**Background**
A contractor keeps roadside banks, ditches and orchards for public and farm clients. Steep ground is still cut by hand, with people standing where they can slip. The contractor wants a remote-controlled tracked lawn mower. It runs its own fleet and pays for every repair.

**Goals**
- Cut a 550 mm swath. The operator sets the height from the handset, at least from 40 to 100 mm.
- Climb 40 degrees for short stretches and 25 degrees all day. Hold still on either.
- Travel at 4.5 km/h or more.
- Run two hours at full engine load on one filling.
- Answer the handset at 150 m. If the signal is lost, driving and cutting must stop.
- Survive stones, stumps and kerbs. Worn parts are changed at the depot with hand tools.

**Constraints**
- 500 machines a year.
- At most 1,200 mm long, 1,050 mm wide and 600 mm high, to pass gates and low branches; under 200 kg.
- Mean ground pressure below 15 kPa, for wet turf.
- The cutter uses the contractor's stock 224 cc vertical-shaft petrol engine: 3,000 r/min, 13 N m, three M8 holes on a 203 mm circle, 25 mm shaft end with an 8 mm key and an M10 thread.
- The track drives run on 24 V, to suit the depot's chargers.
- The depot hoist lifts at four points. On the trailer, 35 mm straps must hold the machine against 0.8 g forward and 0.5 g sideways.
- Work in rain, dust and wet clippings.
- The maker is a medium-sized builder of grounds-care machines. It has machining, fabrication, finishing and assembly shops, and suppliers for castings, forgings, mouldings, pressings, rubber, electronics and drives.

The designer's answer:

**What the bank asks for**

I set the machine a mass of 160 kg. Counted piece by piece it comes to about 175 kg, an estimate until the first one is weighed, so I size for 175.

Straight up 40 degrees the tracks must push 175 × 9.81 × sin 40° = 1.10 kN. At 25 degrees it is 0.73 kN. Rolling drag in grass comes on top.

Ground pressure picks the track. A stock rubber belt 123 mm wide with 30 links of 60 mm, on wheels 600 mm apart, gives 1,717 N / (2 × 123 × 600 mm²) = 11.6 kPa. A 90 mm belt would give 15.9 kPa and fail.

**Tracks that climb and still keep pace**

A ten-tooth sprocket moves the belt 600 mm a turn, on a pitch radius of 95.5 mm. At 40 degrees each side needs 1,103 × 0.0955 / 2 = 53 N m before drag.

I buy 24 V, 700 W brushless gear motors that turn 2,000 r/min. With a 14:1 planetary box they give 43 N m rated, 143 r/min and 5.1 km/h. The controller limits each to 55 A, which gives 68 N m. At 10:1 the same limit gives 49 N m, and the machine stalls on the bank. At 20:1 it crawls at 3.6 km/h.

The limit has a ceiling too: I estimate that above 72 N m the nose lifts on 45 degrees. Hub, key and screws are sized for 86 N m. A spring-applied brake on each motor has to hold 53 / 14 = 3.8 N m at 40 degrees.

The gearbox bolts inside a 6 mm S355 side plate. Two cross tubes and two round stays tie the plates together, so the belt's pull can't tilt the gearboxes. Idler and rollers sit in a folded S355 beam on six stand-offs. The idler slides 30 mm back to release the belt and 10 mm forward for its stretch.

The idler's outer bolt heads stand 13 mm outside the belts, where a kerb can reach them. So each beam carries a guard, folded from 6 mm S355 and 46 mm wide, that stands 10 mm proud of the heads. Two M8 bolts hold it behind the idler, and a blow presses its front edge onto the beam's nose, 216 mm further on. The machine's whole weight on its middle gives 1,717 × 216 / 4 / 276 mm³ = 336 MPa, just under the steel's 355, and bends it about 2 mm of the 3.6 mm it has over the heads. The margin on stress is 5% on an estimated mass, without shock, so the guard has to be worked out again for a kerb's blow.

The six wheels make 3,000 castings a year, enough for two sand patterns in ductile iron, with 3 degrees of draft and with tread, hub ends and bore turned. Each runs on two sealed 6204 bearings. Sprockets are laser-cut from 12 mm wear plate and unbolt from their hubs. I choose a 25 mm gearbox shaft to match the engine's, so one turned C45 hub serves both sprockets and the cutter: one spare for three places.

**An engine that rises with the blades**

With the engine fixed to the frame, a belt would have to reach a deck that moves 90 mm. Even set at mid height it would run 45 mm out of line at the ends. So the engine stands on the deck and carries the cutter on its own shaft. The price is a lifted mass of about 48 kg.

A rigid bar blade would send every stump into the crankshaft. Two pivoted blades fold back instead. They are hardened 42CrMo4, 5 mm thick. Each weighs about 0.16 kg with its centre near 0.22 m, so it pulls 0.16 × 0.22 × 314² = 3.5 kN. That puts 15 MPa on the 6 mm carrier beside the bolt hole (39.5 × 6 mm). The blade hangs 5.8 mm below the carrier's middle, so bending adds 3,500 × 5.8 / 237 mm³ = 86 MPa, well inside S355's 355.

A side outlet would throw stones across the bank. I close the deck with a ring of 570 mm bore, 10 mm outside the tips, its rim 10 mm below the blades. The mower therefore mulches. A toe bar stands 96 mm ahead of the tips and takes the tracks' full push, 2 × 68 / 0.0955 = 1.4 kN.

A pressed deck needs dies that 500 a year don't justify. Laser, press brake and rolls make deck, ring and bridge from S235. Laser and press brake make the DC01 covers. The engine bridge is 5 mm, folded and ribbed. I estimate its first mode near 85 Hz against the engine's 50, still to be tested.

**One actuator for four corners**

Two actuators can drift apart and twist the deck. I use one self-locking 1,500 N actuator on the left rear of four 130 mm cranks. The deck needs 48 × 9.81 × 130 / 86 = 710 N from it. A 30 × 3 mm tube takes half the lift, 30 N m, across to the right and twists about 0.5 mm at the deck. Tie rods of 8 mm work the front cranks. A stroke of 59.5 mm, of the actuator's 60, moves the cut from 30 to 120 mm.

**Power and leads**

A belt drives a 1.5 kW alternator on the same bridge, so it stays in line at every height. Its regulator gives 55 A, while both motors at rated load draw 70 A. Two 12 V, 20 Ah batteries supply the rest, or the operator climbs at about three quarters of full speed.

The drives' battery current passes a breaker, the main switch and a contactor. Loss of signal drops the contactor, closes the brakes and earths the ignition. The aerial sits outside the steel covers. Leads and fuel hose reach the deck in slack loops, and every sheet edge they cross has a grommet. Lamp and aerial leads part at plugs, so the front cover comes off.

**Building and mending**

Frame and side plates go together first, then gear motors, beams, belts and idler guards. Cranks and deck are hung from the rails, then the power unit drops onto the deck and the cutter goes on from below. Electrics box, tank, guard, front cover, batteries, panel and lid follow.

Blades come off with one bolt each. A track comes off with its idler guard unbolted and the idler drawn back. The drive belt is the awkward job: cutter, hub and right shield must come off, and the new belt goes up through the deck's 50 mm hole.

The guard is two arches of 30 mm square tube on four posts, with four lifting eyes and four strap eyes. The lifting eyes are sized for 500 N each, 2.0 kN against a weight of 1.72 kN.

**Check against the brief**

Three needs below are missed, and the model that follows doesn't have their cures yet. The crankshaft brake, the lifting points, the sprockets' hub bolts and the actuator with its linkage hold up its release.

- Cut 550 mm, height 30 to 120 mm: met. At full output the alternator leaves the blades at most 8 of the 13 N m, to be tried in tall grass.
- Speed: met, 5.1 km/h at rated motor speed.
- 40 degrees: not shown yet. The slope takes 53 of the 68 N m, which leaves about 310 N for drag. Drag, grip, stability and engine oiling at that angle are to be tested, and the engine's maker must give its tilt limit, for 25 degrees too.
- 25 degrees all day: to be tested. The slope takes 35 of the 43 N m rated, which leaves about 170 N for drag, a tenth of the weight. At full speed and rated load the battery also slowly empties, so a long climb is held to about 4 km/h. If the contractor needs 4.5 there, which I have to ask, the alternator must grow.
- Holding still: to be tested with the brakes.
- Size: met, 1,047 × 936 × 523 mm. The rear strap eyes set the length and the idler guards the width.
- Mass: met by estimate, about 175 kg, though over my own 160.
- Ground pressure: met, 11.6 kPa.
- Two hours: the tank holds 5.8 litres. At 4.1 kW and an assumed 0.4 kg/kWh the engine burns 2.2 l/h, so 2.6 hours; to be tested.
- 150 m of radio reach: to be tested.
- Stop on lost signal: missed for the cutter. The drives stop and the ignition is earthed, but there is no blade clutch or brake, so the blades run on for a time that must be measured. The crankshaft needs a spring-applied brake that closes as the ignition is earthed. Its torque, its heat and its place on a shaft that hub and pulley now fill have to be worked out.
- Stones, stumps and kerbs: missed at the sprockets' hub bolts (see below) and at the deck lift. At the lowest cut, nose down on 40 degrees, the tracks' full push, the slope's 1.10 kN and the deck's weight together put about 2.0 kN on the locked actuator, above its 1.5 kN rating. A stronger one isn't enough by itself. The 2.5 kN at the toe bar act 206 mm below the deck's pins and tip it onto the front cranks. That alone puts 2.5 × 206 / 440 × 130 / 55 / 2 = 1.4 kN on each tie rod, and an 8 mm rod of that length buckles at about 2.1 kN. So actuator, bracket and pins, tie rods and toe bar have to be worked out together, with room for a kerb's shock. The idler guards have to be worked out for that shock too. Impact and thrown-object tests are to be done after that.
- Four-point lift: missed. The four eyes are there, with 430 N on each when all four share. But an uneven sling can put 860 N on two of them, and legs that slant at 45 degrees make it 860 / cos 45° = 1.22 kN, far above the 500 N they are sized for. So eyes, welds and arches have to be worked out again for a breaking load of 4 × 1.22 = 4.9 kN along the leg at each eye, the usual lifting margin. Then a proof lift is to be done.
- Straps: open. At 0.5 g sideways two eyes take 430 N each, and 430 × 44 / 168 mm³ = 113 MPa against S235's 235. But the tension of the ratchets comes on top and has to be worked out. The eyes' welds and the 2 mm post walls behind them are to be tested.
- Depot repair with hand tools: met for blades, sprockets, tracks and drive belt, with the belt as the slow job. Wheel bearings and crank bushes are pressed in and need a press. So we supply wheels, front cranks and the welded rear pair as spares with them already fitted, and the depot exchanges these whole with spanners.
- Engine fit: met, with three M8 bolts on 203 mm, a 25 mm hub bore, an 8 mm key and an M10 bolt.
- 24 V: met, with two 12 V batteries in series. The charging socket takes 5 A, so the depot must confirm its chargers' current.
- Rain, dust and wet clippings: to be tested.

Some weaknesses I accept. The tracks span 891 mm but the cut is 550, so passes must overlap and some grass is flattened first. At the lowest cut the ring clears the ground by only 20 mm. The idler guards stand 23 mm outside the belts and will be scraped, but each is changed with two bolts. One I don't accept: the sprockets' hub bolts have no guard and stand 5 mm outside the belts, so a kerb can scrape their heads. They need sunk heads or a guard, which the model lacks; each is changed from outside with one spanner.

design.py (build123d, millimetres) builds the pieces and their assembly, and ends with product, the parts list, where each made piece names the folder of its shop programs. Its other words: bodies: what moves as one, the first standing still; joins: how the copies of a body hold; joints: a tree, each at 0 in the pose drawn; stops: copies that meet at the end of a range; loops: pins that close a linkage; couples: gears, screws, belts and cables; cables: drawn only; order: each copy with the way it comes from, and how far; show: about six seconds of the product at work; yearly: how many are made in a year; spec: the ratings, loads, sizes and flows of such a product; drives: what moves each axis. Part 1 of 4:

FILE: design.py
"""Remote-controlled tracked lawn mower: 550 mm cut, 224 cc engine, 24 V track drives. x right, y forward, z up."""

import math
from functools import cache

from build123d import *


SIDES = (-1, 1)  # left, right
CLEAR = {3: 3.4, 4: 4.5, 5: 5.5, 6: 6.6, 8: 9, 10: 11, 12: 13}  # clearance holes, ISO 273
CLOSE = {8: 8.5, 10: 10.5, 12: 12.5}  # close clearance holes
PITCH = {3: 0.5, 4: 0.7, 5: 0.8, 6: 1, 8: 1.25, 10: 1.5, 12: 1.75}
HEXAGON = {4: (7, 2.8), 5: (8, 3.5), 6: (10, 4), 8: (13, 5.3), 10: (16, 6.4), 12: (18, 7.5)}  # across flats, bolt head
NUT_HEIGHT = {4: (3.2, 5), 5: (4.7, 6.2), 6: (5.2, 7), 8: (6.8, 9.2), 10: (8.4, 11.4), 12: (10.8, 14.4)}  # plain, with insert
PAN_HEAD = {3: (5.6, 2.4), 4: (8, 3.1), 5: (9.5, 3.7)}
CLINCH = {5: (6.4, 8.7, 2), 6: (8.7, 11, 4)}  # shank, body, height
RIVET_NUT = {6: (9, 14), 8: (11, 16)}  # hole, length
WELD_NUT_HOLE, WELD_NUT_H = 10.5, 6.5  # M8 to DIN 929
LEAD_IN = 0.5
EDGE_BREAK = 0.3  # on the cut edges of the large sheet pieces

# Track: stock rubber track 123 x 60 x 30 links
TRACK_X, TRACK_W, TRACK_PITCH, TRACK_LINKS = 384, 123, 60, 30
TRACK_INNER, TRACK_BACK, TRACK_OUTER = 88, 107, 125
SPROCKET_TEETH, SPROCKET_T, SPROCKET_TIP = 10, 12, 100
POCKET_W, GUIDE_GAP, GUIDE_W = 15, 33, 16  # the wheels' rims run on the unbroken lands between the pockets and the guides
SIPE, SIPE_XS = 2, range(23, 57, 6)
TRACK_CORD = SPROCKET_TEETH * TRACK_PITCH / (2 * math.pi)
TRACK_SPAN = (TRACK_LINKS - SPROCKET_TEETH) * TRACK_PITCH / 2
AXLE_Z, SPROCKET_Y = TRACK_OUTER, -375
IDLER_Y, IDLER_D, IDLER_TRAVEL, IDLER_TAKE_UP = SPROCKET_Y + TRACK_SPAN, 2 * TRACK_INNER, 30, 10
ROLLER_YS, ROLLER_D = (25, -175), 120
ROLLER_Z = AXLE_Z - TRACK_INNER + ROLLER_D / 2
WHEELS = [(IDLER_Y, AXLE_Z), *((y, ROLLER_Z) for y in ROLLER_YS)]

# Wheels, each on two bearings 6204-2RS C3
RIM_W, RIM_T, WEB_T, WHEEL_HUB_D, WHEEL_HUB_W, WHEEL_DRAFT = 30, 7, 7, 64, 40, 3
BEARING_BORE, BEARING_D, BEARING_W, BEARING_RING = 20, 47, 14, 28.6
WHEEL_SHOULDER_D, CIRCLIP_GROOVE, CIRCLIP_SLOT, CIRCLIP_T = 40, 49.5, 1.85, 1.75  # groove to DIN 472
AXLE_SEAT, WHEEL_SEAT, AXLE_COLLAR, AXLE_THREAD = BEARING_BORE - 0.01, BEARING_D - 0.02, 26, 20  # g6 under the clamped, standing ring; N7 round the turning one

# Track beam
BEAM_W, BEAM_T, BEAM_TOP, BEAM_CHEEK, BEAM_BOTTOM, BEAM_REAR = 100, 4, 155, 145, 72, -310
BEAM_BACK, BEAM_TIE_L, BEAM_TIE_T, BEAM_TIE_YS = (-141, -9), 40, 6, (-240, 86)  # the rollers stand up between them
AXLE_L = BEAM_W - 2 * BEAM_T
SPACER_L = AXLE_L / 2 - BEARING_W
AXLE_CUT = AXLE_L - 0.3  # short of the outer cheek, so that its bolt clamps spacer and inner rings
STANDOFF_D, STANDOFFS = 26, [(y, z) for y in (-277, -75, 67) for z in (90, 127)]
CAP_WASHER_D, CAP_WASHER_T = 36, 6
TENSION_Y, TENSION_T, EYE_BOLT_L, EYE_W = 157, 8, 100, 12
TENSION_OUT = CAP_WASHER_T + EYE_W / 2
IDLER_GUARD_T, IDLER_GUARD_W, IDLER_GUARD_Z, IDLER_GUARD_RISE = 6, 46, 120, 28  # it clears the idler bolt's head by 3.6
IDLER_GUARD_YS = (37, 63, 248, 264)  # foot, heel, end of the crown, front edge
IDLER_GUARD_BOLTS = [(48, IDLER_GUARD_Z + s * 13) for s in SIDES]

# Frame
RAIL_W, RAIL_H, TUBE_WALL, RAIL_X, RAIL_Z, RAIL_FRONT, RAIL_REAR = 40, 60, 2, 290, 290, 450, -278
RAIL_TOP, RAIL_IN, RAIL_OUT, NOSE_Y = RAIL_Z + RAIL_H / 2, RAIL_X - RAIL_W / 2, RAIL_X + RAIL_W / 2, RAIL_FRONT + RAIL_W / 2
PIVOT_YS = (200, -240)
PLATE_BOLT_YS, FOOT_BOLT_YS = (*PIVOT_YS, 115, -160), (268, 320)
BOSS_HOLE, BOSS_D = 24, 23.8
PLATE_T, PLATE_BOTTOM = 6, 62
PLATE_OUT = RAIL_OUT + PLATE_T
STANDOFF_L = TRACK_X - BEAM_W / 2 - PLATE_OUT
CROSS_W, CROSS_H, CROSS_YS, FLOOR_Z = 30, 60, (-305, -449), 250
TAIL_Y = CROSS_YS[1] - CROSS_W / 2
STAY_YS, STAY_Z = (-302, -450), 78  # with the cross tubes they hold the gearboxes square against the tracks' pull
PLATE_WINDOWS = [((-245, -107), (80, 188)), ((-43, 38), (80, 132)), ((-85, 10), (152, 234))]  # the first two pass a socket to the rollers' inner bolts
EAR_FRONT, EAR_TOP, EAR_BOLT_Z, EAR_BOLT_YS = -402, 298, 280, (-448, -418)  # the side plate's ear carries the rear of the guard
LOOP_YS, LOOP_Z, COVER_LOOP_YS, COVER_LOOP_Z = (-145, -30, 80), 309, (240, 340), 400  # cable loops
LEAD_PLUG_Y, LEAD_PLUG_L, LAMP_PLUG, AERIAL_PLUG = 128, 44, (263, 311), (-257, 301)  # parted before the front cover comes off

# Gear motor and hub
GEAR_RATIO, GEAR_PILOT, GEAR_PCD, GEAR_FLANGE = 14, 70, 116, 112
GEAR_BOLTS = [(GEAR_PCD / 2 * math.cos(math.radians(a)), GEAR_PCD / 2 * math.sin(math.radians(a))) for a in range(45, 360, 90)]
SHAFT_D, KEY_W, KEY_H, KEY_L, KEY_SUNK, KEYWAY_TO = 25, 8, 7, 56, 4, 15.8  # key to DIN 6885
HUB_D, HUB_L, HUB_FLANGE_D, HUB_FLANGE_T, HUB_PCD, HUB_SCREWS = 44, 72, 84, 12, 64, 5
PILOT_D, PILOT_PLAY, PILOT_BORE, PILOT_L = 44, 0.04, 37, 5  # centres the blade carrier
HUB_X = TRACK_X - SPROCKET_T / 2 - HUB_FLANGE_T

# Covers
SHEET, BEND_R, HALF, TOP = 1.5, 1.5, 300, 458
HOOD_FRONT, HINGE_Y, BULKHEAD_Y, REAR_Y, CREASE_Z, SEAL_T = -130, -240, -285, -512, 380, 4
PANEL_RISE = TOP - SHEET - 0.7 * SEAL_T - CREASE_Z  # the lid squeezes its seal by 30%
LID_CREASE, LID_LIP, LID_SKIRT, LID_HALF = -438, 12, 20, HALF + SHEET + 0.5
HINGE_X, HINGE_L, HINGE_D, LATCH_Y, LATCH_Z, LATCH_SLOT = 200, 60, 6, -378, 404, 3
COVER_SCREW_YS, COVER_SCREW_Z = (-148, -222), 446
FILLER, FILLER_CUT = (-140, -182), 108
PANEL = Plane(origin=(0, REAR_Y, CREASE_Z), x_dir=(1, 0, 0), z_dir=(0, -1, 1))
FAN, FAN_HOLES = (-126, 48), 71.5  # 80 mm fan
METER, SWITCH, BUTTON, SOCKET, SOCKET_HOLES = (-36, 51), (29, 50), (78, 68), (81, 32), 40
SWITCH_NECK = 36
CLEAT_X, CLEAT_SS, CLEAT_T = 276, (40, 66), 3
BREAKER, BREAKER_HOLES, CONTACTOR, CONTACTOR_HOLES = (158, 57), 44, (209, 65), 48
CLIPS = [(-87, 362), (82, 280)]
SILL_XS, SILL_Z, SILL_LIP, SILL_RETURN = (-250, 0, 250), 261, 20, 16
BAFFLE, BAFFLE_GAP, BAFFLE_DRIP, FAN_L = 88, 15, 10, 25  # rain that passes the fan runs down the baffle to a drain
DRAINS = [(x, -488) for x in (-240, FAN[0], 240)]
STAY_PIVOT, STAY_L, STAY_T, STAY_STOP, STAY_SWING, STAY_WASHER, STAY_SPRING = (-415, 443), 120, 3, 16, 58, 1, 0.6  # lid stay
STAY_X = HALF - SHEET - STAY_WASHER - STAY_T / 2
COVER_REAR, COVER_CREASE, COVER_FOOT, COVER_BOLT, COVER_BOLT_XS = 170, 400, 30, (285, 153), (-220, 0, 220)
ENGINE_CUT, COVER_ARCH = 264, [(135, 436, 25), (146, 402, 20), (228, 398, 22), (228, 326, 20), (268, 326, 1), (268, 310)]
COVER_VENT_XS, COVER_VENT_Z = range(-168, 169, 24), 353
LAMP_X, LAMP_Y, LAMP_Z, LAMP_L, LAMP_FOOT, LAMP_BRACKET_T = 162, 378, 486, 164, 15, 3
AERIAL = (0, LAMP_Y + 4)
HANGER_T, HANGER_XS, HANGER_BOLT_Z, FLAP_T, FLAP_BOLT_Z = 2, (-262, 0, 262), 206, 5, 173
STRIP_L, STRIP_H, STRIP_T, STRIP_XS, STRIP_HOLES = 190, 28, 3, (-198, 0, 198), (-68, 0, 68)
FLAP_BOLT_XS = [x + dx for x in STRIP_XS for dx in STRIP_HOLES]

# Guard
GUARD_X, GUARD_TUBE, ARCH_R, ARCH_APEX, ARCH_ANGLES, ARCH_LEAD = 342, 30, 1500, (-20, 523), (13, -16.5), 60
ARCH_CENTRE = (ARCH_APEX[0], ARCH_APEX[1] - ARCH_R)
POST_YS, POST_BOTTOMS, STUB_ZS, TIE_EYE_ZS = (354, -480), (272, 332), (RAIL_Z, 372), (310, 376)
BAR_D, BAR_ANGLES, LIFT_EYE_ANGLES, EYE_T, FOOT_T, TUBE_CAP_T = 22, (10.6, -9.2), (5.6, -9.7), 6, 6, 2
REAR_FOOT_BOLTS = [(-447, 398), (-487, 338)]
EAR_BOLTS, PACKER_T = [(y, EAR_BOLT_Z) for y in EAR_BOLT_YS], RAIL_OUT - HALF - FOOT_T

# Deck and cutter, drawn at a cutting height of 80
CUT_D, CUT_Z, CUT_RANGE, ENGINE_Y = 550, 80, (30, 120), 100
DECK_D, DECK_T, DECK_Z, DECK_REAR, DECK_FRONT, DECK_NOSE = 576, 3, 154, -195, 400, 255
RING_BOTTOM = CUT_Z - 10  # the ring is closed all round, and its rim lies below blades and bolts
SKIRT_XS, SKIRT_BOLT_Z, SKIRT_W = range(-225, 226, 90), DECK_Z - 24, 500
TOE_BAR, TOE_BAR_WALL, TOE_BRACKET_T = (460, 84), 3, 4
BLADE_PIVOT, BLADE_W, BLADE_T, BLADE_HOLE, BLADE_HEEL, BLADE_EDGE, BLADE_BEVEL, CARRIER_T = 180, 50, 5, 24, 26, 34, 25, 6
BUSH_PLAY, BLADE_FLOAT, BUSH_HEAD_D, BUSH_HEAD_T, BUSH_BEVEL, SUNK_HEAD_D = 0.3, 0.6, 38, 5, 3, 26.9  # for a head to ISO 10642
BLADE_HUB_Z = CUT_Z + BLADE_T + CARRIER_T
BRIDGE_T, BRIDGE_Z, BRIDGE_XS, BRIDGE_YS, BRIDGE_FOOT = 5, 208, (-114, 192), (-134, 200), 36
BRIDGE_WING, WING_H, RIB_H, RIB_INSET = 225, 28, 20, 5  # wings and ribs put the first mode near 85 Hz, well above the engine's 50
BRIDGE_BOLTS = [(x, BRIDGE_YS[0] - 20) for x in (-80, 100)] + [(s * x, BRIDGE_YS[1] + 20) for x in (90, 208) for s in SIDES]
ENGINE_PCD, ENGINE_BOLT_ANGLES = 203, (30, 150, 270)
GENERATOR_SPAN, GENERATOR_ANGLE, GENERATOR_EAR, GENERATOR_EAR_T, GENERATOR_SHAFT, BELT_SLACK, BELT_TAKE_UP = 186, -58, 80, 10, 17, 12, 8
GENERATOR = (GENERATOR_SPAN * math.cos(math.radians(GENERATOR_ANGLE)), ENGINE_Y + GENERATOR_SPAN * math.sin(math.radians(GENERATOR_ANGLE)))
PULLEY_DS, PULLEY_W, PULLEY_TOP = (104, 67), 18, 198  # outside diameters, for belt section SPZ to ISO 4183
GROOVE_W, GROOVE_DEPTH, GROOVE_ANGLES, BELT_H = 9.7, 11, (38, 34), 8
PULLEY_WASHER_D, PULLEY_WASHER_T = 24, 4
BELT_Z = PULLEY_TOP - PULLEY_W / 2
ENGINE_PULLEY_L = PULLEY_TOP - BLADE_HUB_Z - HUB_L
SHIELD_Y, SHIELD_L, SHIELD_FOOT, SHIELD_FOOT_L, SHIELD_BOLT = sum(BRIDGE_YS) / 2, BRIDGE_YS[1] - BRIDGE_YS[0] - 2 * BRIDGE_T - 2, 24, 180, (14, 60)
SHIELD_XS = [x + s for x, s in zip(BRIDGE_XS, SIDES)]
SHIELD_BOLTS = [(x + s * SHIELD_BOLT[0], SHIELD_Y + k * SHIELD_BOLT[1]) for x, s in zip(SHIELD_XS, SIDES) for k in SIDES]
LOOM_POST, LOOM_POST_H, LOOM_D = (10, -50), 80, 16
EXHAUST, PIPE_D, PIPE_WALL, PIPE_R, PIPE_Z, PIPE_END, PIPE_CLAMP_L = (116, 300, 240), 22, 1.5, 33, 190, 474, 30  # the tail pipe ends in the open, under the nose

# Deck lift
CRANK_X, CRANK_T, CRANK_ARM, CRANK_DOWN, CRANK_UP, CRANK_HOLE, PIN_D = 248, 8, 130, 55, 86, 20, 8
TORQUE_TUBE_D, TORQUE_TUBE_WALL, TORQUE_TUBE_AT = 30, 3, 44
PIN_HOLE, FORK_PLAY, BUSH_PRESS, LINK_WASHER = PIN_D + 0.3, 0.6, 0.045, (10.5, 30, 2.5)
SLEEVE_D, SLEEVE_PLAY, SLEEVE_COLLAR, SLEEVE_GAP, BUSH_FLANGE, END_PLAY = 16, 0.08, 26, 15.5, 2, 0.5
SLEEVE_JOURNAL, SLEEVE_AT = CRANK_T + BUSH_FLANGE + 2 * END_PLAY, -BUSH_FLANGE - END_PLAY
LUG_T, LUG_HEEL, LUG_TOE, LUG_TOE_H = 8, 46, 75, 10
LUG_X = CRANK_X - CRANK_T / 2 + SLEEVE_AT - SLEEVE_GAP - LUG_T / 2
CLEVIS_W, ROD_SPACER_D, ROD_SPACER_L, ROD_THREAD = 16, 13, 12, 30
ROD_END_L, ROD_END_THREAD, BALL_D, BALL_W = 36, 16, 15.9, 12  # rod end M8 to ISO 12240-4
TIE_X, TIE_Z = CRANK_X + CRANK_T / 2 + ROD_SPACER_L + BALL_W / 2, RAIL_Z - CRANK_DOWN
TIE_ROD_L = PIVOT_YS[0] - PIVOT_YS[1] - 2 * (ROD_END_L - ROD_END_THREAD + 2)
ACTUATOR_Y, ACTUATOR_Z, ACTUATOR_BRACKET_T = -25, RAIL_Z + CRANK_UP, 6  # one actuator, on the left; the torque tube takes the lift across
ACTUATOR_L = ACTUATOR_Y - PIVOT_YS[1]

# Tank, 6 litres
TANK_HALF, TANK_FRONT, TANK_BOTTOM, TANK_TOP, TANK_EAR = 200, -148, 328, 440, 28
TANK_BOLTS = [(s * 215, z) for s in SIDES for z in (364, 432)]
NECK_D, NECK_BORE, NECK_H, NECK_THREAD, NECK_PITCH, NECK_SPIGOT = 48, 40, 42, 18, 2, 44
OUTLET, OUTLET_D, OUTLET_H, OUTLET_SPIGOT, TAP_WASHER = (0, -166), 24, 12, 18, (10, 18, 2)
HOSE_D, NIPPLE_D = 8, 5
PICK_UP_D, PICK_UP_L = 16, 30  # on its hose it falls to the tank's lowest corner

# Electrics
SHELF_Z = FLOOR_Z + SHEET
BATTERY, BATTERY_X, BATTERY_Y, STRAP_W, STRAP_T, STRAP_REACH = (181, 77, 167), 197, -361, 30, 2, 56
BATTERY_Z, SEAT_H, PAD_T = SHELF_Z + SHEET, 38, 5
BATTERY_GAP = 0.7 * PAD_T  # foam pads, squeezed by 30%, take up the tolerance of the case
FUSE_BLOCK, FUSE_STUD = (60, 40, 20), 27
RECEIVER = (52, 40, 18)
CONTROLLER, REGULATOR, SHUNT, BUS_BAR = (0, -345), (120, -462), (-120, -462), (0, -462)
FLOOR_STUDS = [(CONTROLLER[0] + dx, CONTROLLER[1] + dy) for dx in (-84, 84) for dy in (-25, 25)] + [
    (x + s * reach, y) for (x, y), reach in ((REGULATOR, 52), (SHUNT, 34), (BUS_BAR, 44)) for s in SIDES]
BOARD, BOARD_Z, BOARD_LIFT, BOARD_HOLES = (150, 96, 1.6), 385, 10, [(x, y) for x in (-70, 0, 70) for y in (-43, 43)]
PLUGS = {  # the board's keyed sockets: place and height
    **{name: (x, 38, 12) for name, x in (("lift", -56), ("left lamp", -41), ("engine", -19), ("coil", 16), ("right lamp", 41))},
    **{name: (x, -40, 7) for name, x in (("fan", -56), ("meter", -44), ("receiver", -30), ("controller", -14), ("button", 13))}, "supply": (54, -38, 12)}
GROMMET_HOLE, FLOOR_GROMMETS, WALL_GROMMETS = 32, [(s * 72, -413) for s in SIDES], [(s * x, z) for x, z in ((266, 428), (92, 278)) for s in SIDES]
MOTOR_LEAD_D, MOTOR_LEAD_SPOTS = 4, [(-8, 0), (0, -8), (8, 0), (0, 8)]
LAMP_HOLE, VENT, VENT_XS, VENT_Z = 12, (36, 5), range(-48, 49, 12), 290


def polar(r, angle):
    return r * math.cos(math.radians(angle)), r * math.sin(math.radians(angle))


def on_arch(angle, depth, along=0):
    """A point (y, z) of the guard's arch: at that angle from its crown, so deep under its top, and so far on along the tangent."""
    s, c = math.sin(math.radians(angle)), math.cos(math.radians(angle))
    return ARCH_CENTRE[0] + (ARCH_R - depth) * s + along * c, ARCH_CENTRE[1] + (ARCH_R - depth) * c - along * s


def post_top(end):
    """Height of the arch's underside over the middle of the front (0) or rear (1) post."""
    y, z = on_arch(ARCH_ANGLES[end], GUARD_TUBE)
    return z - (POST_YS[end] - y) * math.tan(math.radians(ARCH_ANGLES[end]))


def folded(points, t, r):
    """The section of a folded sheet: one face runs through the points, the metal lies to their left, and r is the inside radius."""
    points = [Vector(*p) for p in points]
    ways = [(b - a).normalized() for a, b in zip(points, points[1:])]
    lefts = [Vector(-w.Y, w.X) for w in ways]
    faces = []
    for depth in (0, t):
        edges, last = [], points[0] + lefts[0] * depth
        for corner, w0, w1, n0, n1 in zip(points[1:], ways, ways[1:], lefts, lefts[1:]):
            hand = 1 if w0.cross(w1).Z > 0 else -1
            reach = r + t if hand > 0 else -r
            centre = corner + (n0 + n1) * (reach / (1 + n0.dot(n1)))
            a, m, b = (centre - n * (reach - depth) for n in (n0, (n0 + n1).normalized(), n1))
            edges += [Edge.make_line(last, a), Edge.make_three_point_arc(a, m, b)]
            last = b
        faces.append([*edges, Edge.make_line(last, points[-1] + lefts[-1] * depth)])
    ends = [Edge.make_line(points[k], points[k] + lefts[k] * t) for k in (0, -1)]
    return Face(Wire([ends[0], *faces[0], ends[1], *faces[1]]))


def outline(points):
    """A polygon; a third number at a point rounds that corner."""
    with BuildSketch() as sketch:
        with BuildLine():
            Polyline(*(p[:2] for p in points), close=True)
        make_face()
        for x, y, r in (p for p in points if len(p) == 3):
            fillet(sketch.vertices().sort_by_distance((x, y, 0))[0], r)
    return sketch.sketch


def link(a, ra, b, rb):
    """Two circles and what lies between their tangents."""
    heading = math.degrees(math.atan2(b[1] - a[1], b[0] - a[0]))
    spread = math.degrees(math.acos((ra - rb) / math.dist(a, b)))
    spot = lambda c, r, angle: Vector(*c) + Vector(*polar(r, heading + angle))
    return Face(Wire([
        Edge.make_three_point_arc(spot(a, ra, spread), spot(a, ra, 180), spot(a, ra, -spread)), Edge.make_line(spot(a, ra, -spread), spot(b, rb, -spread)),
        Edge.make_three_point_arc(spot(b, rb, -spread), spot(b, rb, 0), spot(b, rb, spread)), Edge.make_line(spot(b, rb, spread), spot(a, ra, spread))]))


def box_tube(w, h):
    """The section of a cold-formed steel tube."""
    with BuildSketch() as sketch:
        RectangleRounded(w, h, 2 * TUBE_WALL)
        RectangleRounded(w - 2 * TUBE_WALL, h - 2 * TUBE_WALL, TUBE_WALL, mode=Mode.SUBTRACT)
    return sketch.sketch


def turned(points):
    """A round piece about z, from its half section (radius, z)."""
    with BuildPart() as part:
        with BuildSketch(Plane.XZ):
            add(outline(points))
        revolve(axis=Axis.Z)
    return part.part


def holes(d, spots):
    """Round holes of one size, as a sketch."""
    with BuildSketch() as sketch:
        with Locations(*spots):
            Circle(d / 2)
    return sketch.sketch


def brushed(blank, t):
    """A sheet piece with the cut edges of both its faces broken; round holes stay sharp for their screws and clinch nuts."""
    with BuildPart() as piece:
        add(blank)
        normals = {}
        for face in piece.faces():
            for edge in face.edges():
                normals.setdefault(edge, []).append(face.normal_at(edge @ 0.5))
        square = [edge for edge, sides in normals.items() if abs(sides[0].dot(sides[-1])) < 0.5]
        chamfer([edge for edge in square if not edge.is_closed and abs(edge.length - t) > 0.01], EDGE_BREAK)
    return piece.part


def across(y):
    """The plane across the machine at y, with x and z as in the machine."""
    return Plane.XZ.offset(-y)


UP = (Align.CENTER, Align.CENTER, Align.MIN)
DOWN = (Align.CENTER, Align.CENTER, Align.MAX)


# ---------------------------------------------------------------- frame and undercarriage

def make_rail():
    with BuildPart() as rail:
        with BuildSketch(across(NOSE_Y)):
            add(box_tube(RAIL_W, RAIL_H))
        extrude(amount=NOSE_Y - RAIL_REAR)
        split(bisect_by=Plane((0, RAIL_FRONT, 0), z_dir=(1, 1, 0)), keep=Keep.BOTTOM)
        with BuildSketch(Plane.YZ):
            add(holes(BOSS_HOLE, [(y, 0) for y in PLATE_BOLT_YS + FOOT_BOLT_YS]))
        extrude(amount=RAIL_W, both=True, mode=Mode.SUBTRACT)
        with Locations((RAIL_X - COVER_BOLT[0], COVER_BOLT[1])):  # the lower hole drains the tube
            Hole(RIVET_NUT[6][0] / 2)
    return rail.part


def make_front_member():
    with BuildPart() as member:
        with BuildSketch(Plane.YZ):
            add(box_tube(RAIL_W, RAIL_H))
        extrude(amount=RAIL_OUT, both=True)
        for s in SIDES:
            split(bisect_by=Plane((s * RAIL_X, 0, 0), z_dir=(s, -1, 0)), keep=Keep.BOTTOM)
        with BuildSketch(Plane.XZ):
            add(holes(RIVET_NUT[6][0], [(x, 0) for x in COVER_BOLT_XS]))
        extrude(amount=-RAIL_W, mode=Mode.SUBTRACT)
    return member.part


def tapped_boss(d, length):
    with BuildPart() as boss:
        Cylinder(d / 2, length, align=UP)
        Hole(10 / 2)
        chamfer([e for e in boss.edges().filter_by(GeomType.CIRCLE) if abs(e.radius - d / 2) < 0.01], LEAD_IN)
    return boss.part


def make_rail_boss():
    return tapped_boss(BOSS_D, RAIL_W)


def make_standoff():
    return tapped_boss(STANDOFF_D, STANDOFF_L)


def make_actuator_bracket():
    height, foot, half, shoulder = ACTUATOR_Z - RAIL_TOP, RAIL_OUT - CRANK_X - 10, 35, 18
    with BuildPart() as bracket:
        with BuildSketch(Plane.XZ):
            add(folded([(-ACTUATOR_BRACKET_T / 2, height + 12), (-ACTUATOR_BRACKET_T / 2, 0), (foot, 0)], ACTUATOR_BRACKET_T, 8))
        extrude(amount=half, both=True)
        with BuildSketch(Plane.YZ):
            with Locations((0, shoulder)):
                Rectangle(3 * half, height, align=(Align.CENTER, Align.MIN))
            add(outline([(-half, shoulder), (half, shoulder), (11, height + 12, 9), (-11, height + 12, 9)]), mode=Mode.SUBTRACT)
            add(holes(PIN_HOLE, [(0, height)]))
        extrude(amount=ACTUATOR_BRACKET_T, both=True, mode=Mode.SUBTRACT)
    return bracket.part


def side_plate_blank():
    top = RAIL_TOP - 4
    with BuildPart() as plate:
        with BuildSketch(Plane.YZ):
            add(outline([(TAIL_Y, PLATE_BOTTOM, 6), (102, PLATE_BOTTOM, 12), (102, 180, 30), (238, 262, 10), (238, top, 6),
                         (RAIL_REAR, top, 6), (RAIL_REAR - 20, FLOOR_Z + 8, 10), (EAR_FRONT + 10, FLOOR_Z + 8, 10), (EAR_FRONT, EAR_TOP, 8), (TAIL_Y, EAR_TOP, 8)]))
            add(holes(CLEAR[10], [(y, RAIL_Z) for y in PLATE_BOLT_YS] + STANDOFFS + EAR_BOLTS + [(SPROCKET_Y + y, AXLE_Z + z) for y, z in GEAR_BOLTS]), mode=Mode.SUBTRACT)
            add(holes(GEAR_PILOT + 0.4, [(SPROCKET_Y, AXLE_Z)]), mode=Mode.SUBTRACT)
            for (y0, y1), (z0, z1) in PLATE_WINDOWS:
                with Locations(((y0 + y1) / 2, (z0 + z1) / 2)):
                    RectangleRounded(y1 - y0, z1 - z0, 18, mode=Mode.SUBTRACT)
        extrude(amount=PLATE_T / 2, both=True)
    return plate.part


def make_side_plate():
    return brushed(side_plate_blank(), PLATE_T)


def make_cross_tube():
    with BuildPart() as tube:
        with BuildSketch(Plane.YZ):
            add(box_tube(CROSS_W, CROSS_H))
        extrude(amount=RAIL_OUT, both=True)
        with BuildSketch():
            add(holes(RIVET_NUT[8][0], [(s * BATTERY_X, 0) for s in SIDES]))
        extrude(amount=CROSS_H, mode=Mode.SUBTRACT)
        with BuildSketch(Plane.XZ):
            add(holes(RIVET_NUT[6][0], [(x, HANGER_BOLT_Z - FLOOR_Z + CROSS_H / 2) for x in HANGER_XS]))
        extrude(amount=CROSS_W, mode=Mode.SUBTRACT)
    return tube.part


def make_gearbox_stay():
    return round_tube(BAR_D, TUBE_WALL, 2 * RAIL_OUT)


# ---------------------------------------------------------------- track units

def track_beam_blank():
    """Its ties are welded on with gauge bars of the axles' length between the cheeks."""
    half, nose = BEAM_W / 2, IDLER_GUARD_YS[-1] + 6  # the guard's front edge can rest on it
    with BuildPart() as beam:
        with BuildSketch(across(nose)):
            add(folded([(half, BEAM_BOTTOM), (half, BEAM_TOP), (-half, BEAM_TOP), (-half, BEAM_BOTTOM)], BEAM_T, BEAM_T))
        extrude(amount=nose - BEAM_REAR)
        with BuildSketch(Plane.YZ):
            add(outline([(BEAM_REAR, BEAM_BOTTOM, 12), (115, BEAM_BOTTOM, 40), (nose, AXLE_Z - 22, 18), (nose, BEAM_CHEEK, 18),
                         (BEAM_BACK[1], BEAM_CHEEK), (BEAM_BACK[1], BEAM_TOP + 1), (BEAM_BACK[0], BEAM_TOP + 1), (BEAM_BACK[0], BEAM_CHEEK), (BEAM_REAR, BEAM_CHEEK, 12)]))
            add(holes(CLEAR[10], WHEELS[1:]), mode=Mode.SUBTRACT)
            add(holes(WELD_NUT_HOLE, IDLER_GUARD_BOLTS), mode=Mode.SUBTRACT)  # used in the outer cheek, left or right
            with Locations((IDLER_Y + (IDLER_TAKE_UP - IDLER_TRAVEL) / 2, AXLE_Z)):
                SlotCenterToCenter(IDLER_TRAVEL + IDLER_TAKE_UP, CLOSE[10], mode=Mode.SUBTRACT)
        extrude(amount=BEAM_W, both=True, mode=Mode.INTERSECT)
    return beam.part


def make_track_beam():
    return brushed(track_beam_blank(), BEAM_T)


def make_beam_tie():
    with BuildPart() as tie:
        with BuildSketch():
            RectangleRounded(BEAM_W, BEAM_TIE_L, 2)
        extrude(amount=BEAM_TIE_T)
    return tie.part


def make_tension_lug():
    with BuildPart() as lug:
        with BuildSketch():
            add(outline([(0, -15), (TENSION_OUT + 12, -15, 10), (TENSION_OUT + 12, 15, 10), (0, 15)]))
            add(holes(CLEAR[10], [(TENSION_OUT, 0)]), mode=Mode.SUBTRACT)
        extrude(amount=TENSION_T / 2, both=True)
    return lug.part


def make_idler_guard():
    """Shields the idler's outer bolt, eye bolt and lug; a blow presses its front edge onto the beam's nose."""
    (foot, heel, crown, front), rise = IDLER_GUARD_YS, IDLER_GUARD_RISE
    with BuildPart() as guard:  # x forward, z outward
        with BuildSketch(Plane.XZ):
            add(folded([(foot, 0), (heel, 0), (heel + rise, rise), (crown, rise), (front, 0.5)], IDLER_GUARD_T, 8))
        extrude(amount=IDLER_GUARD_W / 2, both=True)
        with Locations(*((y, z - IDLER_GUARD_Z) for y, z in IDLER_GUARD_BOLTS)):
            Hole(CLEAR[8] / 2)
    return guard.part


def wheel_section(d, stock=0):
    """Half the section of a cast wheel, with draft from its middle; stock is what the casting has more on the tread and the hub's ends."""
    slope = math.tan(math.radians(WHEEL_DRAFT))
    hub, rim, web, r = WHEEL_HUB_W / 2 + stock, RIM_W / 2, WEB_T / 2, d / 2
    half = [(WHEEL_HUB_D / 2 - (hub - web) * slope, hub), (WHEEL_HUB_D / 2, web, 4), (r - RIM_T, web, 3), (r - RIM_T + (rim - web) * slope, rim, 1.5)]
    tread = [(r + stock, rim), (r + stock + rim * slope, 0), (r + stock, -rim)] if stock else [(r, rim), (r, -rim)]
    return [(0, hub), *half, *tread, *((p[0], -p[1], *p[2:]) for p in half[::-1]), (0, -hub)]


def wheel(d):
    with BuildPart() as part:
        add(turned(wheel_section(d)))
        Hole(WHEEL_SHOULDER_D / 2)
        with Locations((0, 0, -BEARING_W)):
            Cylinder(WHEEL_SEAT / 2, WHEEL_HUB_W, align=UP, mode=Mode.SUBTRACT)
        chamfer(part.edges().filter_by(GeomType.CIRCLE).group_by(Axis.Z)[-1].sort_by(SortBy.RADIUS)[0], 2 * LEAD_IN)
        with Locations((0, 0, BEARING_W)):
            Cylinder(CIRCLIP_GROOVE / 2, CIRCLIP_SLOT, align=UP, mode=Mode.SUBTRACT)
    return part.part


def make_idler():
    return wheel(IDLER_D)


def make_roller():
    return wheel(ROLLER_D)


def make_axle():
    with BuildPart() as axle:
        Cylinder(AXLE_SEAT / 2, AXLE_CUT, align=UP)
        Cylinder(AXLE_COLLAR / 2, SPACER_L, align=UP)
        rims = axle.edges().filter_by(GeomType.CIRCLE).group_by(Axis.Z)
        chamfer(rims[0] + rims[-1], LEAD_IN)
        with Locations((0, 0, 0), (0, 0, AXLE_CUT)):
            Cylinder(10 / 2, 2 * AXLE_THREAD, mode=Mode.SUBTRACT)
            Cylinder((10 - PITCH[10]) / 2, 2 * (AXLE_THREAD + 6), mode=Mode.SUBTRACT)
    return axle.part


def plain_ring(d, bore, length):
    with BuildPart() as ring:
        Cylinder(d / 2, length, align=UP)
        chamfer(ring.edges().filter_by(GeomType.CIRCLE), LEAD_IN)
        Hole(bore / 2)
    return ring.part


def make_axle_spacer():
    return plain_ring(AXLE_COLLAR, BEARING_BORE + 0.5, SPACER_L)


def make_cap_washer():
    return plain_ring(CAP_WASHER_D, CLOSE[10], CAP_WASHER_T)


def make_sprocket():
    root = TRACK_INNER
    with BuildPart() as sprocket:
        with BuildSketch():
            Circle(root)
            with PolarLocations(0, SPROCKET_TEETH):
                add(outline([(root - 4, -14), (SPROCKET_TIP, -7, 4), (SPROCKET_TIP, 7, 4), (root - 4, 14)]))
            Circle((HUB_D + 0.3) / 2, mode=Mode.SUBTRACT)
            with PolarLocations(HUB_PCD / 2, HUB_SCREWS):
                Circle(CLEAR[8] / 2, mode=Mode.SUBTRACT)
            with PolarLocations(59, SPROCKET_TEETH // 2, start_angle=36):
                SlotCenterToCenter(22, 26, rotation=90, mode=Mode.SUBTRACT)
        extrude(amount=SPROCKET_T, dir=(0, 0, 1))
    return sprocket.part


def keyed_bore(d, key, to):
    with BuildSketch() as sketch:
        Circle(d / 2)
        Rectangle(to, key, align=(Align.MIN, Align.CENTER))
    return sketch.sketch


def make_hub():
    """Carries a sprocket on each gear motor, and the blade carrier on the crankshaft."""
    with BuildPart() as hub:
        Cylinder(HUB_D / 2, HUB_L, align=UP)
        Cylinder(HUB_FLANGE_D / 2, HUB_FLANGE_T, align=UP)
        Hole(SHAFT_D / 2)
        rims = hub.edges().filter_by(GeomType.CIRCLE).group_by(Axis.Z)
        chamfer(rims[0] + rims[-1], LEAD_IN)
        with BuildSketch():
            Circle((PILOT_D - PILOT_PLAY) / 2)
            Circle(PILOT_BORE / 2, mode=Mode.SUBTRACT)
        extrude(amount=-PILOT_L)
        chamfer(hub.edges().filter_by(GeomType.CIRCLE).group_by(Axis.Z)[0], LEAD_IN)
        extrude(keyed_bore(SHAFT_D - 1, KEY_W, KEYWAY_TO), HUB_L, both=True, mode=Mode.SUBTRACT)
        with PolarLocations(HUB_PCD / 2, HUB_SCREWS):
            Hole(8 / 2)
    return hub.part


# ---------------------------------------------------------------- deck and cutter

def deck_top_blank():
    r, lip = DECK_D / 2, SKIRT_BOLT_Z - 14
    side = [(DECK_NOSE, DECK_FRONT + 1), (DECK_NOSE, ENGINE_Y + 150, 60), (r, ENGINE_Y + 75, 100), (r, ENGINE_Y - 75, 100),
            (LUG_X + 16, -88, 60), (LUG_X + 16, -160, 20), (100, DECK_REAR, 100)]
    with BuildPart() as deck:
        with BuildSketch(Plane.YZ):
            add(folded([(DECK_FRONT, lip), (DECK_FRONT, DECK_Z), (DECK_REAR, DECK_Z)], DECK_T, DECK_T))
        extrude(amount=r + 1, both=True)
        with BuildSketch():
            add(outline(side + [(-p[0], *p[1:]) for p in side[::-1]]))
            add(holes(HUB_D + 6, [(0, ENGINE_Y)]), mode=Mode.SUBTRACT)  # the hub fills it against clippings; with the hub off, the belt passes round the shaft's end
            add(holes(CLINCH[6][0], SHIELD_BOLTS), mode=Mode.SUBTRACT)
            add(holes(CLEAR[8], BRIDGE_BOLTS), mode=Mode.SUBTRACT)
        extrude(amount=DECK_Z + 1, both=True, mode=Mode.INTERSECT)
        with BuildSketch(across(DECK_FRONT)):
            add(holes(CLEAR[6], [(x, SKIRT_BOLT_Z) for x in SKIRT_XS]))
        extrude(amount=DECK_T, mode=Mode.SUBTRACT)
    return deck.part


def make_deck_top():
    return brushed(deck_top_blank(), DECK_T)


RING_H = DECK_Z - DECK_T - RING_BOTTOM


def make_deck_ring():
    with BuildPart() as ring:
        Cylinder(DECK_D / 2, RING_H, align=UP)
        Cylinder(DECK_D / 2 - DECK_T, RING_H, align=UP, mode=Mode.SUBTRACT)
        chamfer(ring.edges().filter_by(GeomType.CIRCLE), EDGE_BREAK)
    return ring.part


def make_toe_bracket():
    y, z = TOE_BAR
    with BuildPart() as bracket:
        with BuildSketch(Plane.YZ):
            add(outline([(DECK_FRONT - 90, DECK_Z + 4, 4), (DECK_FRONT - 90, DECK_Z - 10, 4), (DECK_FRONT - 20, DECK_Z - 28, 30),
                         (y - 10, z - 14, 8), (y + 14, z - 14, 8), (y + 14, z + 12, 8), (DECK_FRONT + 4, DECK_Z + 4, 20)]))
        extrude(amount=TOE_BRACKET_T / 2, both=True)
    return bracket.part


def make_toe_bar():
    return round_tube(BAR_D, TOE_BAR_WALL, 2 * DECK_NOSE)  # stops a boot 96 ahead of the blades' tips


def make_deck_lug():
    height = RAIL_Z - DECK_Z
    with BuildPart() as lug:  # its toe reaches across the deck's ring, which takes the push on the toe bar
        with BuildSketch(Plane.YZ):
            add(outline([(-LUG_HEEL, 0), (LUG_TOE, 0), (LUG_TOE, LUG_TOE_H, 4), (30, 35, 30), (15, height + 15, 14), (-15, height + 15, 14)]))
            add(holes(CLOSE[10], [(0, height)]), mode=Mode.SUBTRACT)
        extrude(amount=LUG_T / 2, both=True)
    return lug.part


def engine_bridge_blank():
    (x0, x1), (y0, y1), foot = BRIDGE_XS, BRIDGE_YS, DECK_Z + BRIDGE_T
    with BuildPart() as bridge:
        with BuildSketch(Plane.YZ):
            add(folded([(y1 + BRIDGE_FOOT, foot), (y1, foot), (y1, BRIDGE_Z), (y0, BRIDGE_Z), (y0, foot), (y0 - BRIDGE_FOOT, foot)], BRIDGE_T, BRIDGE_T))
        extrude(amount=BRIDGE_WING, both=True)
        with BuildSketch(across(y1 + BRIDGE_FOOT)):  # the front leg spreads to the deck's ring
            for x, s in zip(BRIDGE_XS, SIDES):
                add(outline([(x, BRIDGE_Z + 1), (x, BRIDGE_Z - 2 * BRIDGE_T - 2, 1.5), (s * BRIDGE_WING, DECK_Z + WING_H), (s * BRIDGE_WING, BRIDGE_Z + 1)]))
        extrude(amount=BRIDGE_FOOT + 2 * BRIDGE_T, dir=(0, -1, 0), mode=Mode.SUBTRACT)
        with BuildSketch():
            for x, s in zip(BRIDGE_XS, SIDES):
                add(outline([(x, y0 - BRIDGE_FOOT), (x, y1 - BRIDGE_T - 1), (s * BRIDGE_WING, y1 - BRIDGE_T - 1), (s * BRIDGE_WING, y0 - BRIDGE_FOOT)]))
        extrude(amount=BRIDGE_Z + 1, both=True, mode=Mode.SUBTRACT)
        with BuildSketch():
            add(holes(WELD_NUT_HOLE, BRIDGE_BOLTS))
            with Locations((0, ENGINE_Y)):
                Circle(81 / 2)
                with Locations(*(polar(ENGINE_PCD / 2, a) for a in ENGINE_BOLT_ANGLES)):
                    Circle(CLEAR[8] / 2)
            with Locations(Location(GENERATOR, GENERATOR_ANGLE) * Pos((BELT_TAKE_UP - BELT_SLACK) / 2, 0)):  # the slots tension the belt
                SlotCenterToCenter(BELT_SLACK + BELT_TAKE_UP, PULLEY_DS[1] + 3)
                with Locations(*((0, s * GENERATOR_EAR) for s in SIDES)):
                    RectangleRounded(BELT_SLACK + BELT_TAKE_UP + CLEAR[8], CLEAR[8], 1)
            add(holes(CLEAR[6], [LOOM_POST]))
        extrude(amount=BRIDGE_Z + 1, both=True, mode=Mode.SUBTRACT)
    return bridge.part


def make_engine_bridge():
    return brushed(engine_bridge_blank(), BRIDGE_T)


def make_bridge_rib():
    half = (BRIDGE_YS[1] - BRIDGE_YS[0]) / 2 - BRIDGE_T
    with BuildPart() as rib:
        with BuildSketch(Plane.YZ):
            add(outline([(-half, -RIB_H), (half, -RIB_H), (half, 0, BRIDGE_T + 1), (-half, 0, BRIDGE_T + 1)]))
        extrude(amount=BRIDGE_T / 2, both=True)
    return rib.part


PIPE_DROP, PIPE_RUN = EXHAUST[2] - PIPE_Z, PIPE_END - EXHAUST[1]


def make_tail_pipe():
    with BuildPart() as pipe:
        with BuildLine(Plane.YZ) as path:
            FilletPolyline((0, 0), (0, -PIPE_DROP), (PIPE_RUN, -PIPE_DROP), radius=PIPE_R)
        with BuildSketch():
            Circle(PIPE_D / 2)
            Circle(PIPE_D / 2 - PIPE_WALL, mode=Mode.SUBTRACT)
        sweep(path=path.wire())
    return pipe.part


def belt_shield_blank():
    with BuildPart() as shield:  # closes one side of the bridge
        with BuildSketch(Plane.YZ):
            add(outline([(y * SHIELD_L / 2, z, 3) for y, z in ((-1, 4), (1, 4), (1, BRIDGE_Z - DECK_Z), (-1, BRIDGE_Z - DECK_Z))]))
        extrude(amount=SHEET, dir=(1, 0, 0))
        with BuildSketch(Plane.XZ):
            add(folded([(0, BRIDGE_Z - DECK_Z), (0, 0), (SHIELD_FOOT, 0)], SHEET, BEND_R))
        extrude(amount=SHIELD_FOOT_L / 2, both=True)
        with Locations(*((SHIELD_BOLT[0], k * SHIELD_BOLT[1]) for k in SIDES)):
            Hole(CLEAR[6] / 2)
    return shield.part


def make_belt_shield():
    return brushed(belt_shield_blank(), SHEET)


def pulley(d, angle, bore, key, keyway_to, length):
    r, flank = d / 2, GROOVE_DEPTH * math.tan(math.radians(angle / 2))
    with BuildPart() as part:
        Cylinder(r, PULLEY_W, align=DOWN)
        Cylinder(HUB_D / 2, length, align=DOWN)
        Hole(bore / 2)
        rims = part.edges().filter_by(GeomType.CIRCLE).group_by(Axis.Z)
        chamfer(rims[0] + rims[-1], LEAD_IN)
        with BuildSketch(Plane.XZ):
            with Locations((0, -PULLEY_W / 2)):
                add(outline([(r, -GROOVE_W / 2), (r + 1, 0), (r, GROOVE_W / 2), (r - GROOVE_DEPTH, GROOVE_W / 2 - flank), (r - GROOVE_DEPTH, flank - GROOVE_W / 2)]))
        revolve(axis=Axis.Z, mode=Mode.SUBTRACT)
        extrude(keyed_bore(bore - 1, key, keyway_to), length, both=True, mode=Mode.SUBTRACT)
    return part.part


SMALL_KEY, SMALL_KEYWAY_TO = 5, 10.8


def make_engine_pulley():
    return pulley(PULLEY_DS[0], GROOVE_ANGLES[0], SHAFT_D, KEY_W, KEYWAY_TO, ENGINE_PULLEY_L)


def make_generator_pulley():
    return pulley(PULLEY_DS[1], GROOVE_ANGLES[1], GENERATOR_SHAFT, SMALL_KEY, SMALL_KEYWAY_TO, PULLEY_W)


def make_pulley_washer():
    return plain_ring(PULLEY_WASHER_D, CLEAR[6], PULLEY_WASHER_T)


def blade_carrier_blank():
    with BuildPart() as carrier:
        with BuildSketch():
            for s in SIDES:
                add(link((0, 0), 50, (s * BLADE_PIVOT, 0), 26))
            add(holes(CLOSE[12], [(s * BLADE_PIVOT, 0) for s in SIDES]), mode=Mode.SUBTRACT)
            Circle(PILOT_D / 2, mode=Mode.SUBTRACT)
            with PolarLocations(HUB_PCD / 2, HUB_SCREWS):
                Circle(CLEAR[8] / 2, mode=Mode.SUBTRACT)
        extrude(amount=CARRIER_T, dir=(0, 0, 1))
    return carrier.part


def make_blade_carrier():
    with BuildPart() as carrier:
        add(brushed(blade_carrier_blank(), CARRIER_T))
        chamfer(carrier.faces().sort_by(Axis.Z)[0].edges().sort_by_distance((0, 0, 0))[0], LEAD_IN)  # the bore's open end
    return carrier.part


BLADE_LAND = 0.5


def blade_blank():
    half = BLADE_W / 2
    with BuildPart() as blank:
        with BuildSketch():
            Circle(half - 4)
            add(outline([(0, 4 - half), (BLADE_HEEL, 4 - half), (BLADE_EDGE, -half), (CUT_D, -half), (CUT_D, half), (BLADE_EDGE, half), (BLADE_HEEL, half - 4), (0, half - 4)]))
            with Locations((-BLADE_PIVOT, 0)):
                Circle(CUT_D / 2, mode=Mode.INTERSECT)
            Circle(BLADE_HOLE / 2, mode=Mode.SUBTRACT)
        extrude(amount=BLADE_T, dir=(0, 0, 1))
    return blank.part


def make_blade():
    half, run = BLADE_W / 2, BLADE_T / math.tan(math.radians(BLADE_BEVEL))
    with BuildPart() as blade:
        add(blade_blank())
        with BuildSketch(Plane.YZ.offset(BLADE_HEEL)):
            for s in SIDES:
                add(outline([(s * half, BLADE_LAND), (s * half, BLADE_LAND + BLADE_T), (s * (half - run), BLADE_LAND + BLADE_T)]))
        extrude(amount=CUT_D, dir=(1, 0, 0), mode=Mode.SUBTRACT)
    return blade.part


def stepped_sleeve(collar, collar_l, d, length, bore):
    with BuildPart() as sleeve:
        Cylinder(collar / 2, collar_l, align=DOWN)
        Cylinder(d / 2, length, align=UP)
        rims = sleeve.edges().filter_by(GeomType.CIRCLE).group_by(Axis.Z)
        chamfer(rims[0] + rims[-1], LEAD_IN)
        Hole(bore / 2)
    return sleeve.part


def make_blade_bush():
    with BuildPart() as bush:  # its bevelled head shields the sunk bolt
        Cylinder(BUSH_HEAD_D / 2, BUSH_HEAD_T, align=DOWN)
        Cylinder((BLADE_HOLE - BUSH_PLAY) / 2, BLADE_T + BLADE_FLOAT, align=UP)
        chamfer(bush.edges().sort_by(Axis.Z)[0], BUSH_BEVEL)
        chamfer(bush.edges().sort_by(Axis.Z)[-1], LEAD_IN)
        with Locations(Location((0, 0, -BUSH_HEAD_T), (180, 0, 0))):
            CounterSinkHole(CLOSE[12] / 2, SUNK_HEAD_D / 2, counter_sink_angle=90)
    return bush.part


def clamp_strip(length, xs):
    with BuildPart() as strip:
        with BuildSketch(Plane.XZ):
            RectangleRounded(length, STRIP_H, 3)
            add(holes(CLEAR[6], [(x, 0) for x in xs]), mode=Mode.SUBTRACT)
        extrude(amount=STRIP_T / 2, both=True)
    return strip.part


def skirt_strip_blank():
    return clamp_strip(SKIRT_W, SKIRT_XS)


def make_skirt_strip():
    return brushed(skirt_strip_blank(), STRIP_T)


def make_flap_strip():
    return clamp_strip(STRIP_L, STRIP_HOLES)


SKIRT_SIZE, FLAP_SIZE, FLAP_HEAD, FLAP_HOLE = (SKIRT_W, 80), (2 * HALF + 10, 128), 18, 7


def rubber_flap(size, xs):
    with BuildPart() as flap:
        with BuildSketch(Plane.XZ):
            with Locations((0, FLAP_HEAD - size[1] / 2)):
                RectangleRounded(*size, 4)
            add(holes(FLAP_HOLE, [(x, 0) for x in xs]), mode=Mode.SUBTRACT)
        extrude(amount=FLAP_T / 2, both=True)
    return flap.part


def make_front_skirt():
    return rubber_flap(SKIRT_SIZE, SKIRT_XS)


def make_rear_flap():
    return rubber_flap(FLAP_SIZE, FLAP_BOLT_XS)


def flap_hanger_blank():
    with BuildPart() as hanger:
        with BuildSketch(Plane.XZ):
            add(outline([(-HALF, FLAP_BOLT_Z - 17, 3), (HALF, FLAP_BOLT_Z - 17, 3), (HALF, FLOOR_Z - 4, 3), (-HALF, FLOOR_Z - 4, 3)]))
            add(holes(CLEAR[6], [(x, FLAP_BOLT_Z) for x in FLAP_BOLT_XS] + [(x, HANGER_BOLT_Z) for x in HANGER_XS]), mode=Mode.SUBTRACT)
        extrude(amount=HANGER_T / 2, both=True)
    return hanger.part


def make_flap_hanger():
    return brushed(flap_hanger_blank(), HANGER_T)


# ---------------------------------------------------------------- deck lift

def crank(pins):
    with BuildPart() as part:
        with BuildSketch(Plane.YZ):
            add(link((0, 0), 24, (CRANK_ARM, 0), 18))
            for z in pins:
                add(link((0, 0), 22, (0, z), 11))
            add(holes(CRANK_HOLE, [(0, 0), (CRANK_ARM, 0)]), mode=Mode.SUBTRACT)
            add(holes(PIN_HOLE, [(0, z) for z in pins]), mode=Mode.SUBTRACT)
        extrude(amount=CRANK_T / 2, both=True)
    return part.part


def make_front_crank():
    return crank([-CRANK_DOWN])


def make_rear_crank():
    return crank([-CRANK_DOWN, CRANK_UP])


def round_tube(d, wall, length):
    with BuildPart() as tube:
        with BuildSketch(Plane.YZ):
            Circle(d / 2)
            Circle(d / 2 - wall, mode=Mode.SUBTRACT)
        extrude(amount=length / 2, both=True)
    return tube.part


def make_torque_tube():
    return round_tube(TORQUE_TUBE_D, TORQUE_TUBE_WALL, 2 * CRANK_X - CRANK_T)


def make_link_sleeve():
    return stepped_sleeve(SLEEVE_COLLAR, SLEEVE_GAP, SLEEVE_D - SLEEVE_PLAY, SLEEVE_JOURNAL, CLOSE[10])


def make_rod_spacer():
    return plain_ring(ROD_SPACER_D, CLOSE[8], ROD_SPACER_L)


def make_tie_rod():
    with BuildPart() as rod:
        Cylinder(8 / 2, TIE_ROD_L)
        chamfer(rod.edges().filter_by(GeomType.CIRCLE), 0.8)
    return rod.part


# ---------------------------------------------------------------- guard

def make_arch():
    (front, rear), mid = ARCH_ANGLES, GUARD_TUBE / 2
    with BuildPart() as arch:
        with BuildLine(Plane.YZ) as path:
            Line(on_arch(rear, mid, -ARCH_LEAD), on_arch(rear, mid))
            ThreePointArc(on_arch(rear, mid), on_arch(0, mid), on_arch(front, mid))
            Line(on_arch(front, mid), on_arch(front, mid, ARCH_LEAD))
        with BuildSketch(Plane((0, *on_arch(rear, mid, -ARCH_LEAD)), x_dir=(1, 0, 0), z_dir=(0, *polar(1, -rear)))):
            add(box_tube(GUARD_TUBE, GUARD_TUBE))
        sweep(path=path.wire())
    return arch.part


def guard_tube(length, mitre=0):
    with BuildPart() as tube:
        extrude(box_tube(GUARD_TUBE, GUARD_TUBE), length + GUARD_TUBE, dir=(0, 0, 1))
        split(bisect_by=Plane((0, 0, length), z_dir=(0, *polar(1, 90 - mitre))), keep=Keep.BOTTOM)
    return tube.part


POST_LS = [post_top(end) - POST_BOTTOMS[end] for end in (0, 1)]
FOOT_XS = [x + FOOT_T for x in (RAIL_OUT, HALF)]
STUB_LS = [GUARD_X - GUARD_TUBE / 2 - x for x in FOOT_XS]


def make_front_post():
    return guard_tube(POST_LS[0], ARCH_ANGLES[0])


def make_rear_post():
    return guard_tube(POST_LS[1], ARCH_ANGLES[1])


def make_front_stub():
    return guard_tube(STUB_LS[0])


def make_rear_stub():
    return guard_tube(STUB_LS[1])


def make_tube_cap():
    with BuildPart() as cap:
        with BuildSketch():
            RectangleRounded(GUARD_TUBE - 1, GUARD_TUBE - 1, 3.5)
        extrude(amount=TUBE_CAP_T)
    return cap.part


def make_cross_bar():
    return round_tube(BAR_D, TUBE_WALL, 2 * GUARD_X - GUARD_TUBE)


def make_lifting_eye():
    with BuildPart() as eye:
        with BuildSketch(Plane.YZ):
            with Locations((0, -14)):
                Circle(16)
                Rectangle(32, 28, align=(Align.CENTER, Align.MIN))
                Circle(7, mode=Mode.SUBTRACT)
            with Locations((0, -ARCH_R + GUARD_TUBE)):
                Circle(ARCH_R - GUARD_TUBE, mode=Mode.INTERSECT)
        extrude(amount=EYE_T / 2, both=True)
    return eye.part

def make_tie_down_eye():
    with BuildPart() as eye:
        with BuildSketch(Plane.YZ):
            add(outline([(0, -36), (76, -36, 12), (76, 36, 12), (0, 36)]))
            with Locations((39, 0)):
                RectangleRounded(44, 44, 9, mode=Mode.SUBTRACT)
        extrude(amount=EYE_T / 2, both=True)
    return eye.part


def make_front_foot():
    tail = FOOT_BOLT_YS[0] - POST_YS[0] - 16
    with BuildPart() as foot:
        with BuildSketch(Plane.YZ):
            add(outline([(tail, -23, 8), (21, -23, 8), (21, 23, 8), (tail, 23, 8)]))
            add(holes(CLEAR[10], [(y - POST_YS[0], 0) for y in FOOT_BOLT_YS]), mode=Mode.SUBTRACT)
        extrude(amount=FOOT_T / 2, both=True)
    return foot.part


def make_rear_foot():
    with BuildPart() as foot:
        with BuildSketch(Plane.YZ):
            add(outline([(-500, 324, 8), (-472, 324, 8), (TAIL_Y, EAR_TOP, 10), (TAIL_Y, EAR_BOLT_Z - 16, 6), (EAR_FRONT, EAR_BOLT_Z - 16, 6), (EAR_FRONT, EAR_TOP, 10),
                         (-433, 385, 10), (-433, 412, 10), (-472, 412, 10), (-500, 390, 4)]))
            add(holes(CLEAR[8], REAR_FOOT_BOLTS), mode=Mode.SUBTRACT)
            add(holes(CLEAR[10], EAR_BOLTS), mode=Mode.SUBTRACT)
        extrude(amount=FOOT_T / 2, both=True)
    return foot.part


def make_foot_packer():
    with BuildPart() as packer:  # between the rear foot and the side plate's ear
        with BuildSketch(Plane.YZ):
            with Locations((sum(EAR_BOLT_YS) / 2, EAR_BOLT_Z)):
                RectangleRounded(EAR_FRONT - TAIL_Y - 6, 26, 4)
            add(holes(CLEAR[10], EAR_BOLTS), mode=Mode.SUBTRACT)
        extrude(amount=PACKER_T / 2, both=True)
    return packer.part


# ---------------------------------------------------------------- covers

COVER_FACE = NOSE_Y + SHEET
COVER_KNEE = TOP - (COVER_FACE - COVER_CREASE)  # the front slopes at 45 degrees
LAMP_BOLTS = [(s * LAMP_X + k * (LAMP_L / 2 + LAMP_FOOT), LAMP_Y) for s in SIDES for k in SIDES]
LAMP_HOLES = [(s * LAMP_X, LAMP_Y + 11) for s in SIDES]


def front_cover_blank():
    bend = SHEET + BEND_R
    throat = math.sqrt((ENGINE_CUT / 2) ** 2 - (COVER_REAR + bend + 1 - ENGINE_Y) ** 2)
    arch = [(throat, TOP + 5), (throat, TOP - bend - 1), *COVER_ARCH]
    with BuildPart() as cover:
        with BuildSketch(Plane.YZ):
            add(folded([(COVER_FACE, RAIL_Z - 16), (COVER_FACE, COVER_KNEE), (COVER_CREASE, TOP), (COVER_REAR, TOP),
                        (COVER_REAR, RAIL_TOP + SHEET), (COVER_REAR - COVER_FOOT, RAIL_TOP + SHEET)], SHEET, BEND_R))
        extrude(amount=HALF, both=True)
        with BuildSketch(across(COVER_REAR + bend + 1)):
            add(outline(arch + [(-p[0], *p[1:]) for p in arch[::-1]]))
        extrude(amount=2 * COVER_FOOT, dir=(0, -1, 0), mode=Mode.SUBTRACT)
        with BuildSketch(Plane.XY.offset(TOP)):
            with Locations((0, ENGINE_Y)):
                Circle(ENGINE_CUT / 2)
            with Locations((0, COVER_REAR + bend + 1)):
                Rectangle(ENGINE_CUT, ENGINE_CUT, align=(Align.CENTER, Align.MAX), mode=Mode.SUBTRACT)
            add(holes(CLEAR[6], LAMP_BOLTS))
            add(holes(LAMP_HOLE, [*LAMP_HOLES, AERIAL]))
        extrude(amount=2 * SHEET, both=True, mode=Mode.SUBTRACT)
        with BuildSketch(Plane.XY.offset(RAIL_TOP)):
            add(holes(CLEAR[6], [(s * COVER_BOLT[0], COVER_BOLT[1]) for s in SIDES]))
        extrude(amount=SHEET, mode=Mode.SUBTRACT)
        with BuildSketch(across(COVER_FACE)):
            add(holes(CLEAR[6], [(x, RAIL_Z) for x in COVER_BOLT_XS]))
            with Locations(*((x, COVER_VENT_Z) for x in COVER_VENT_XS)):  # the warm air from cylinder and muffler leaves here
                SlotOverall(VENT[0], 2 * VENT[1], rotation=90)
        extrude(amount=SHEET, mode=Mode.SUBTRACT)
    return cover.part


def make_front_cover():
    return brushed(front_cover_blank(), SHEET)


KNEE_STEP = SHEET * math.tan(math.radians(22.5))  # how far a 45 degree fold's inside corner lies along from its outside one


def make_cover_cheek():
    with BuildPart() as cheek:
        with BuildSketch(Plane.YZ):
            add(outline([(COVER_REAR + SHEET, RAIL_TOP), (NOSE_Y, RAIL_TOP), (NOSE_Y, COVER_KNEE - KNEE_STEP, 2),
                         (COVER_CREASE - KNEE_STEP, TOP - SHEET, 2), (COVER_REAR + SHEET, TOP - SHEET, 2)]))
        extrude(amount=SHEET / 2, both=True)
    return cheek.part
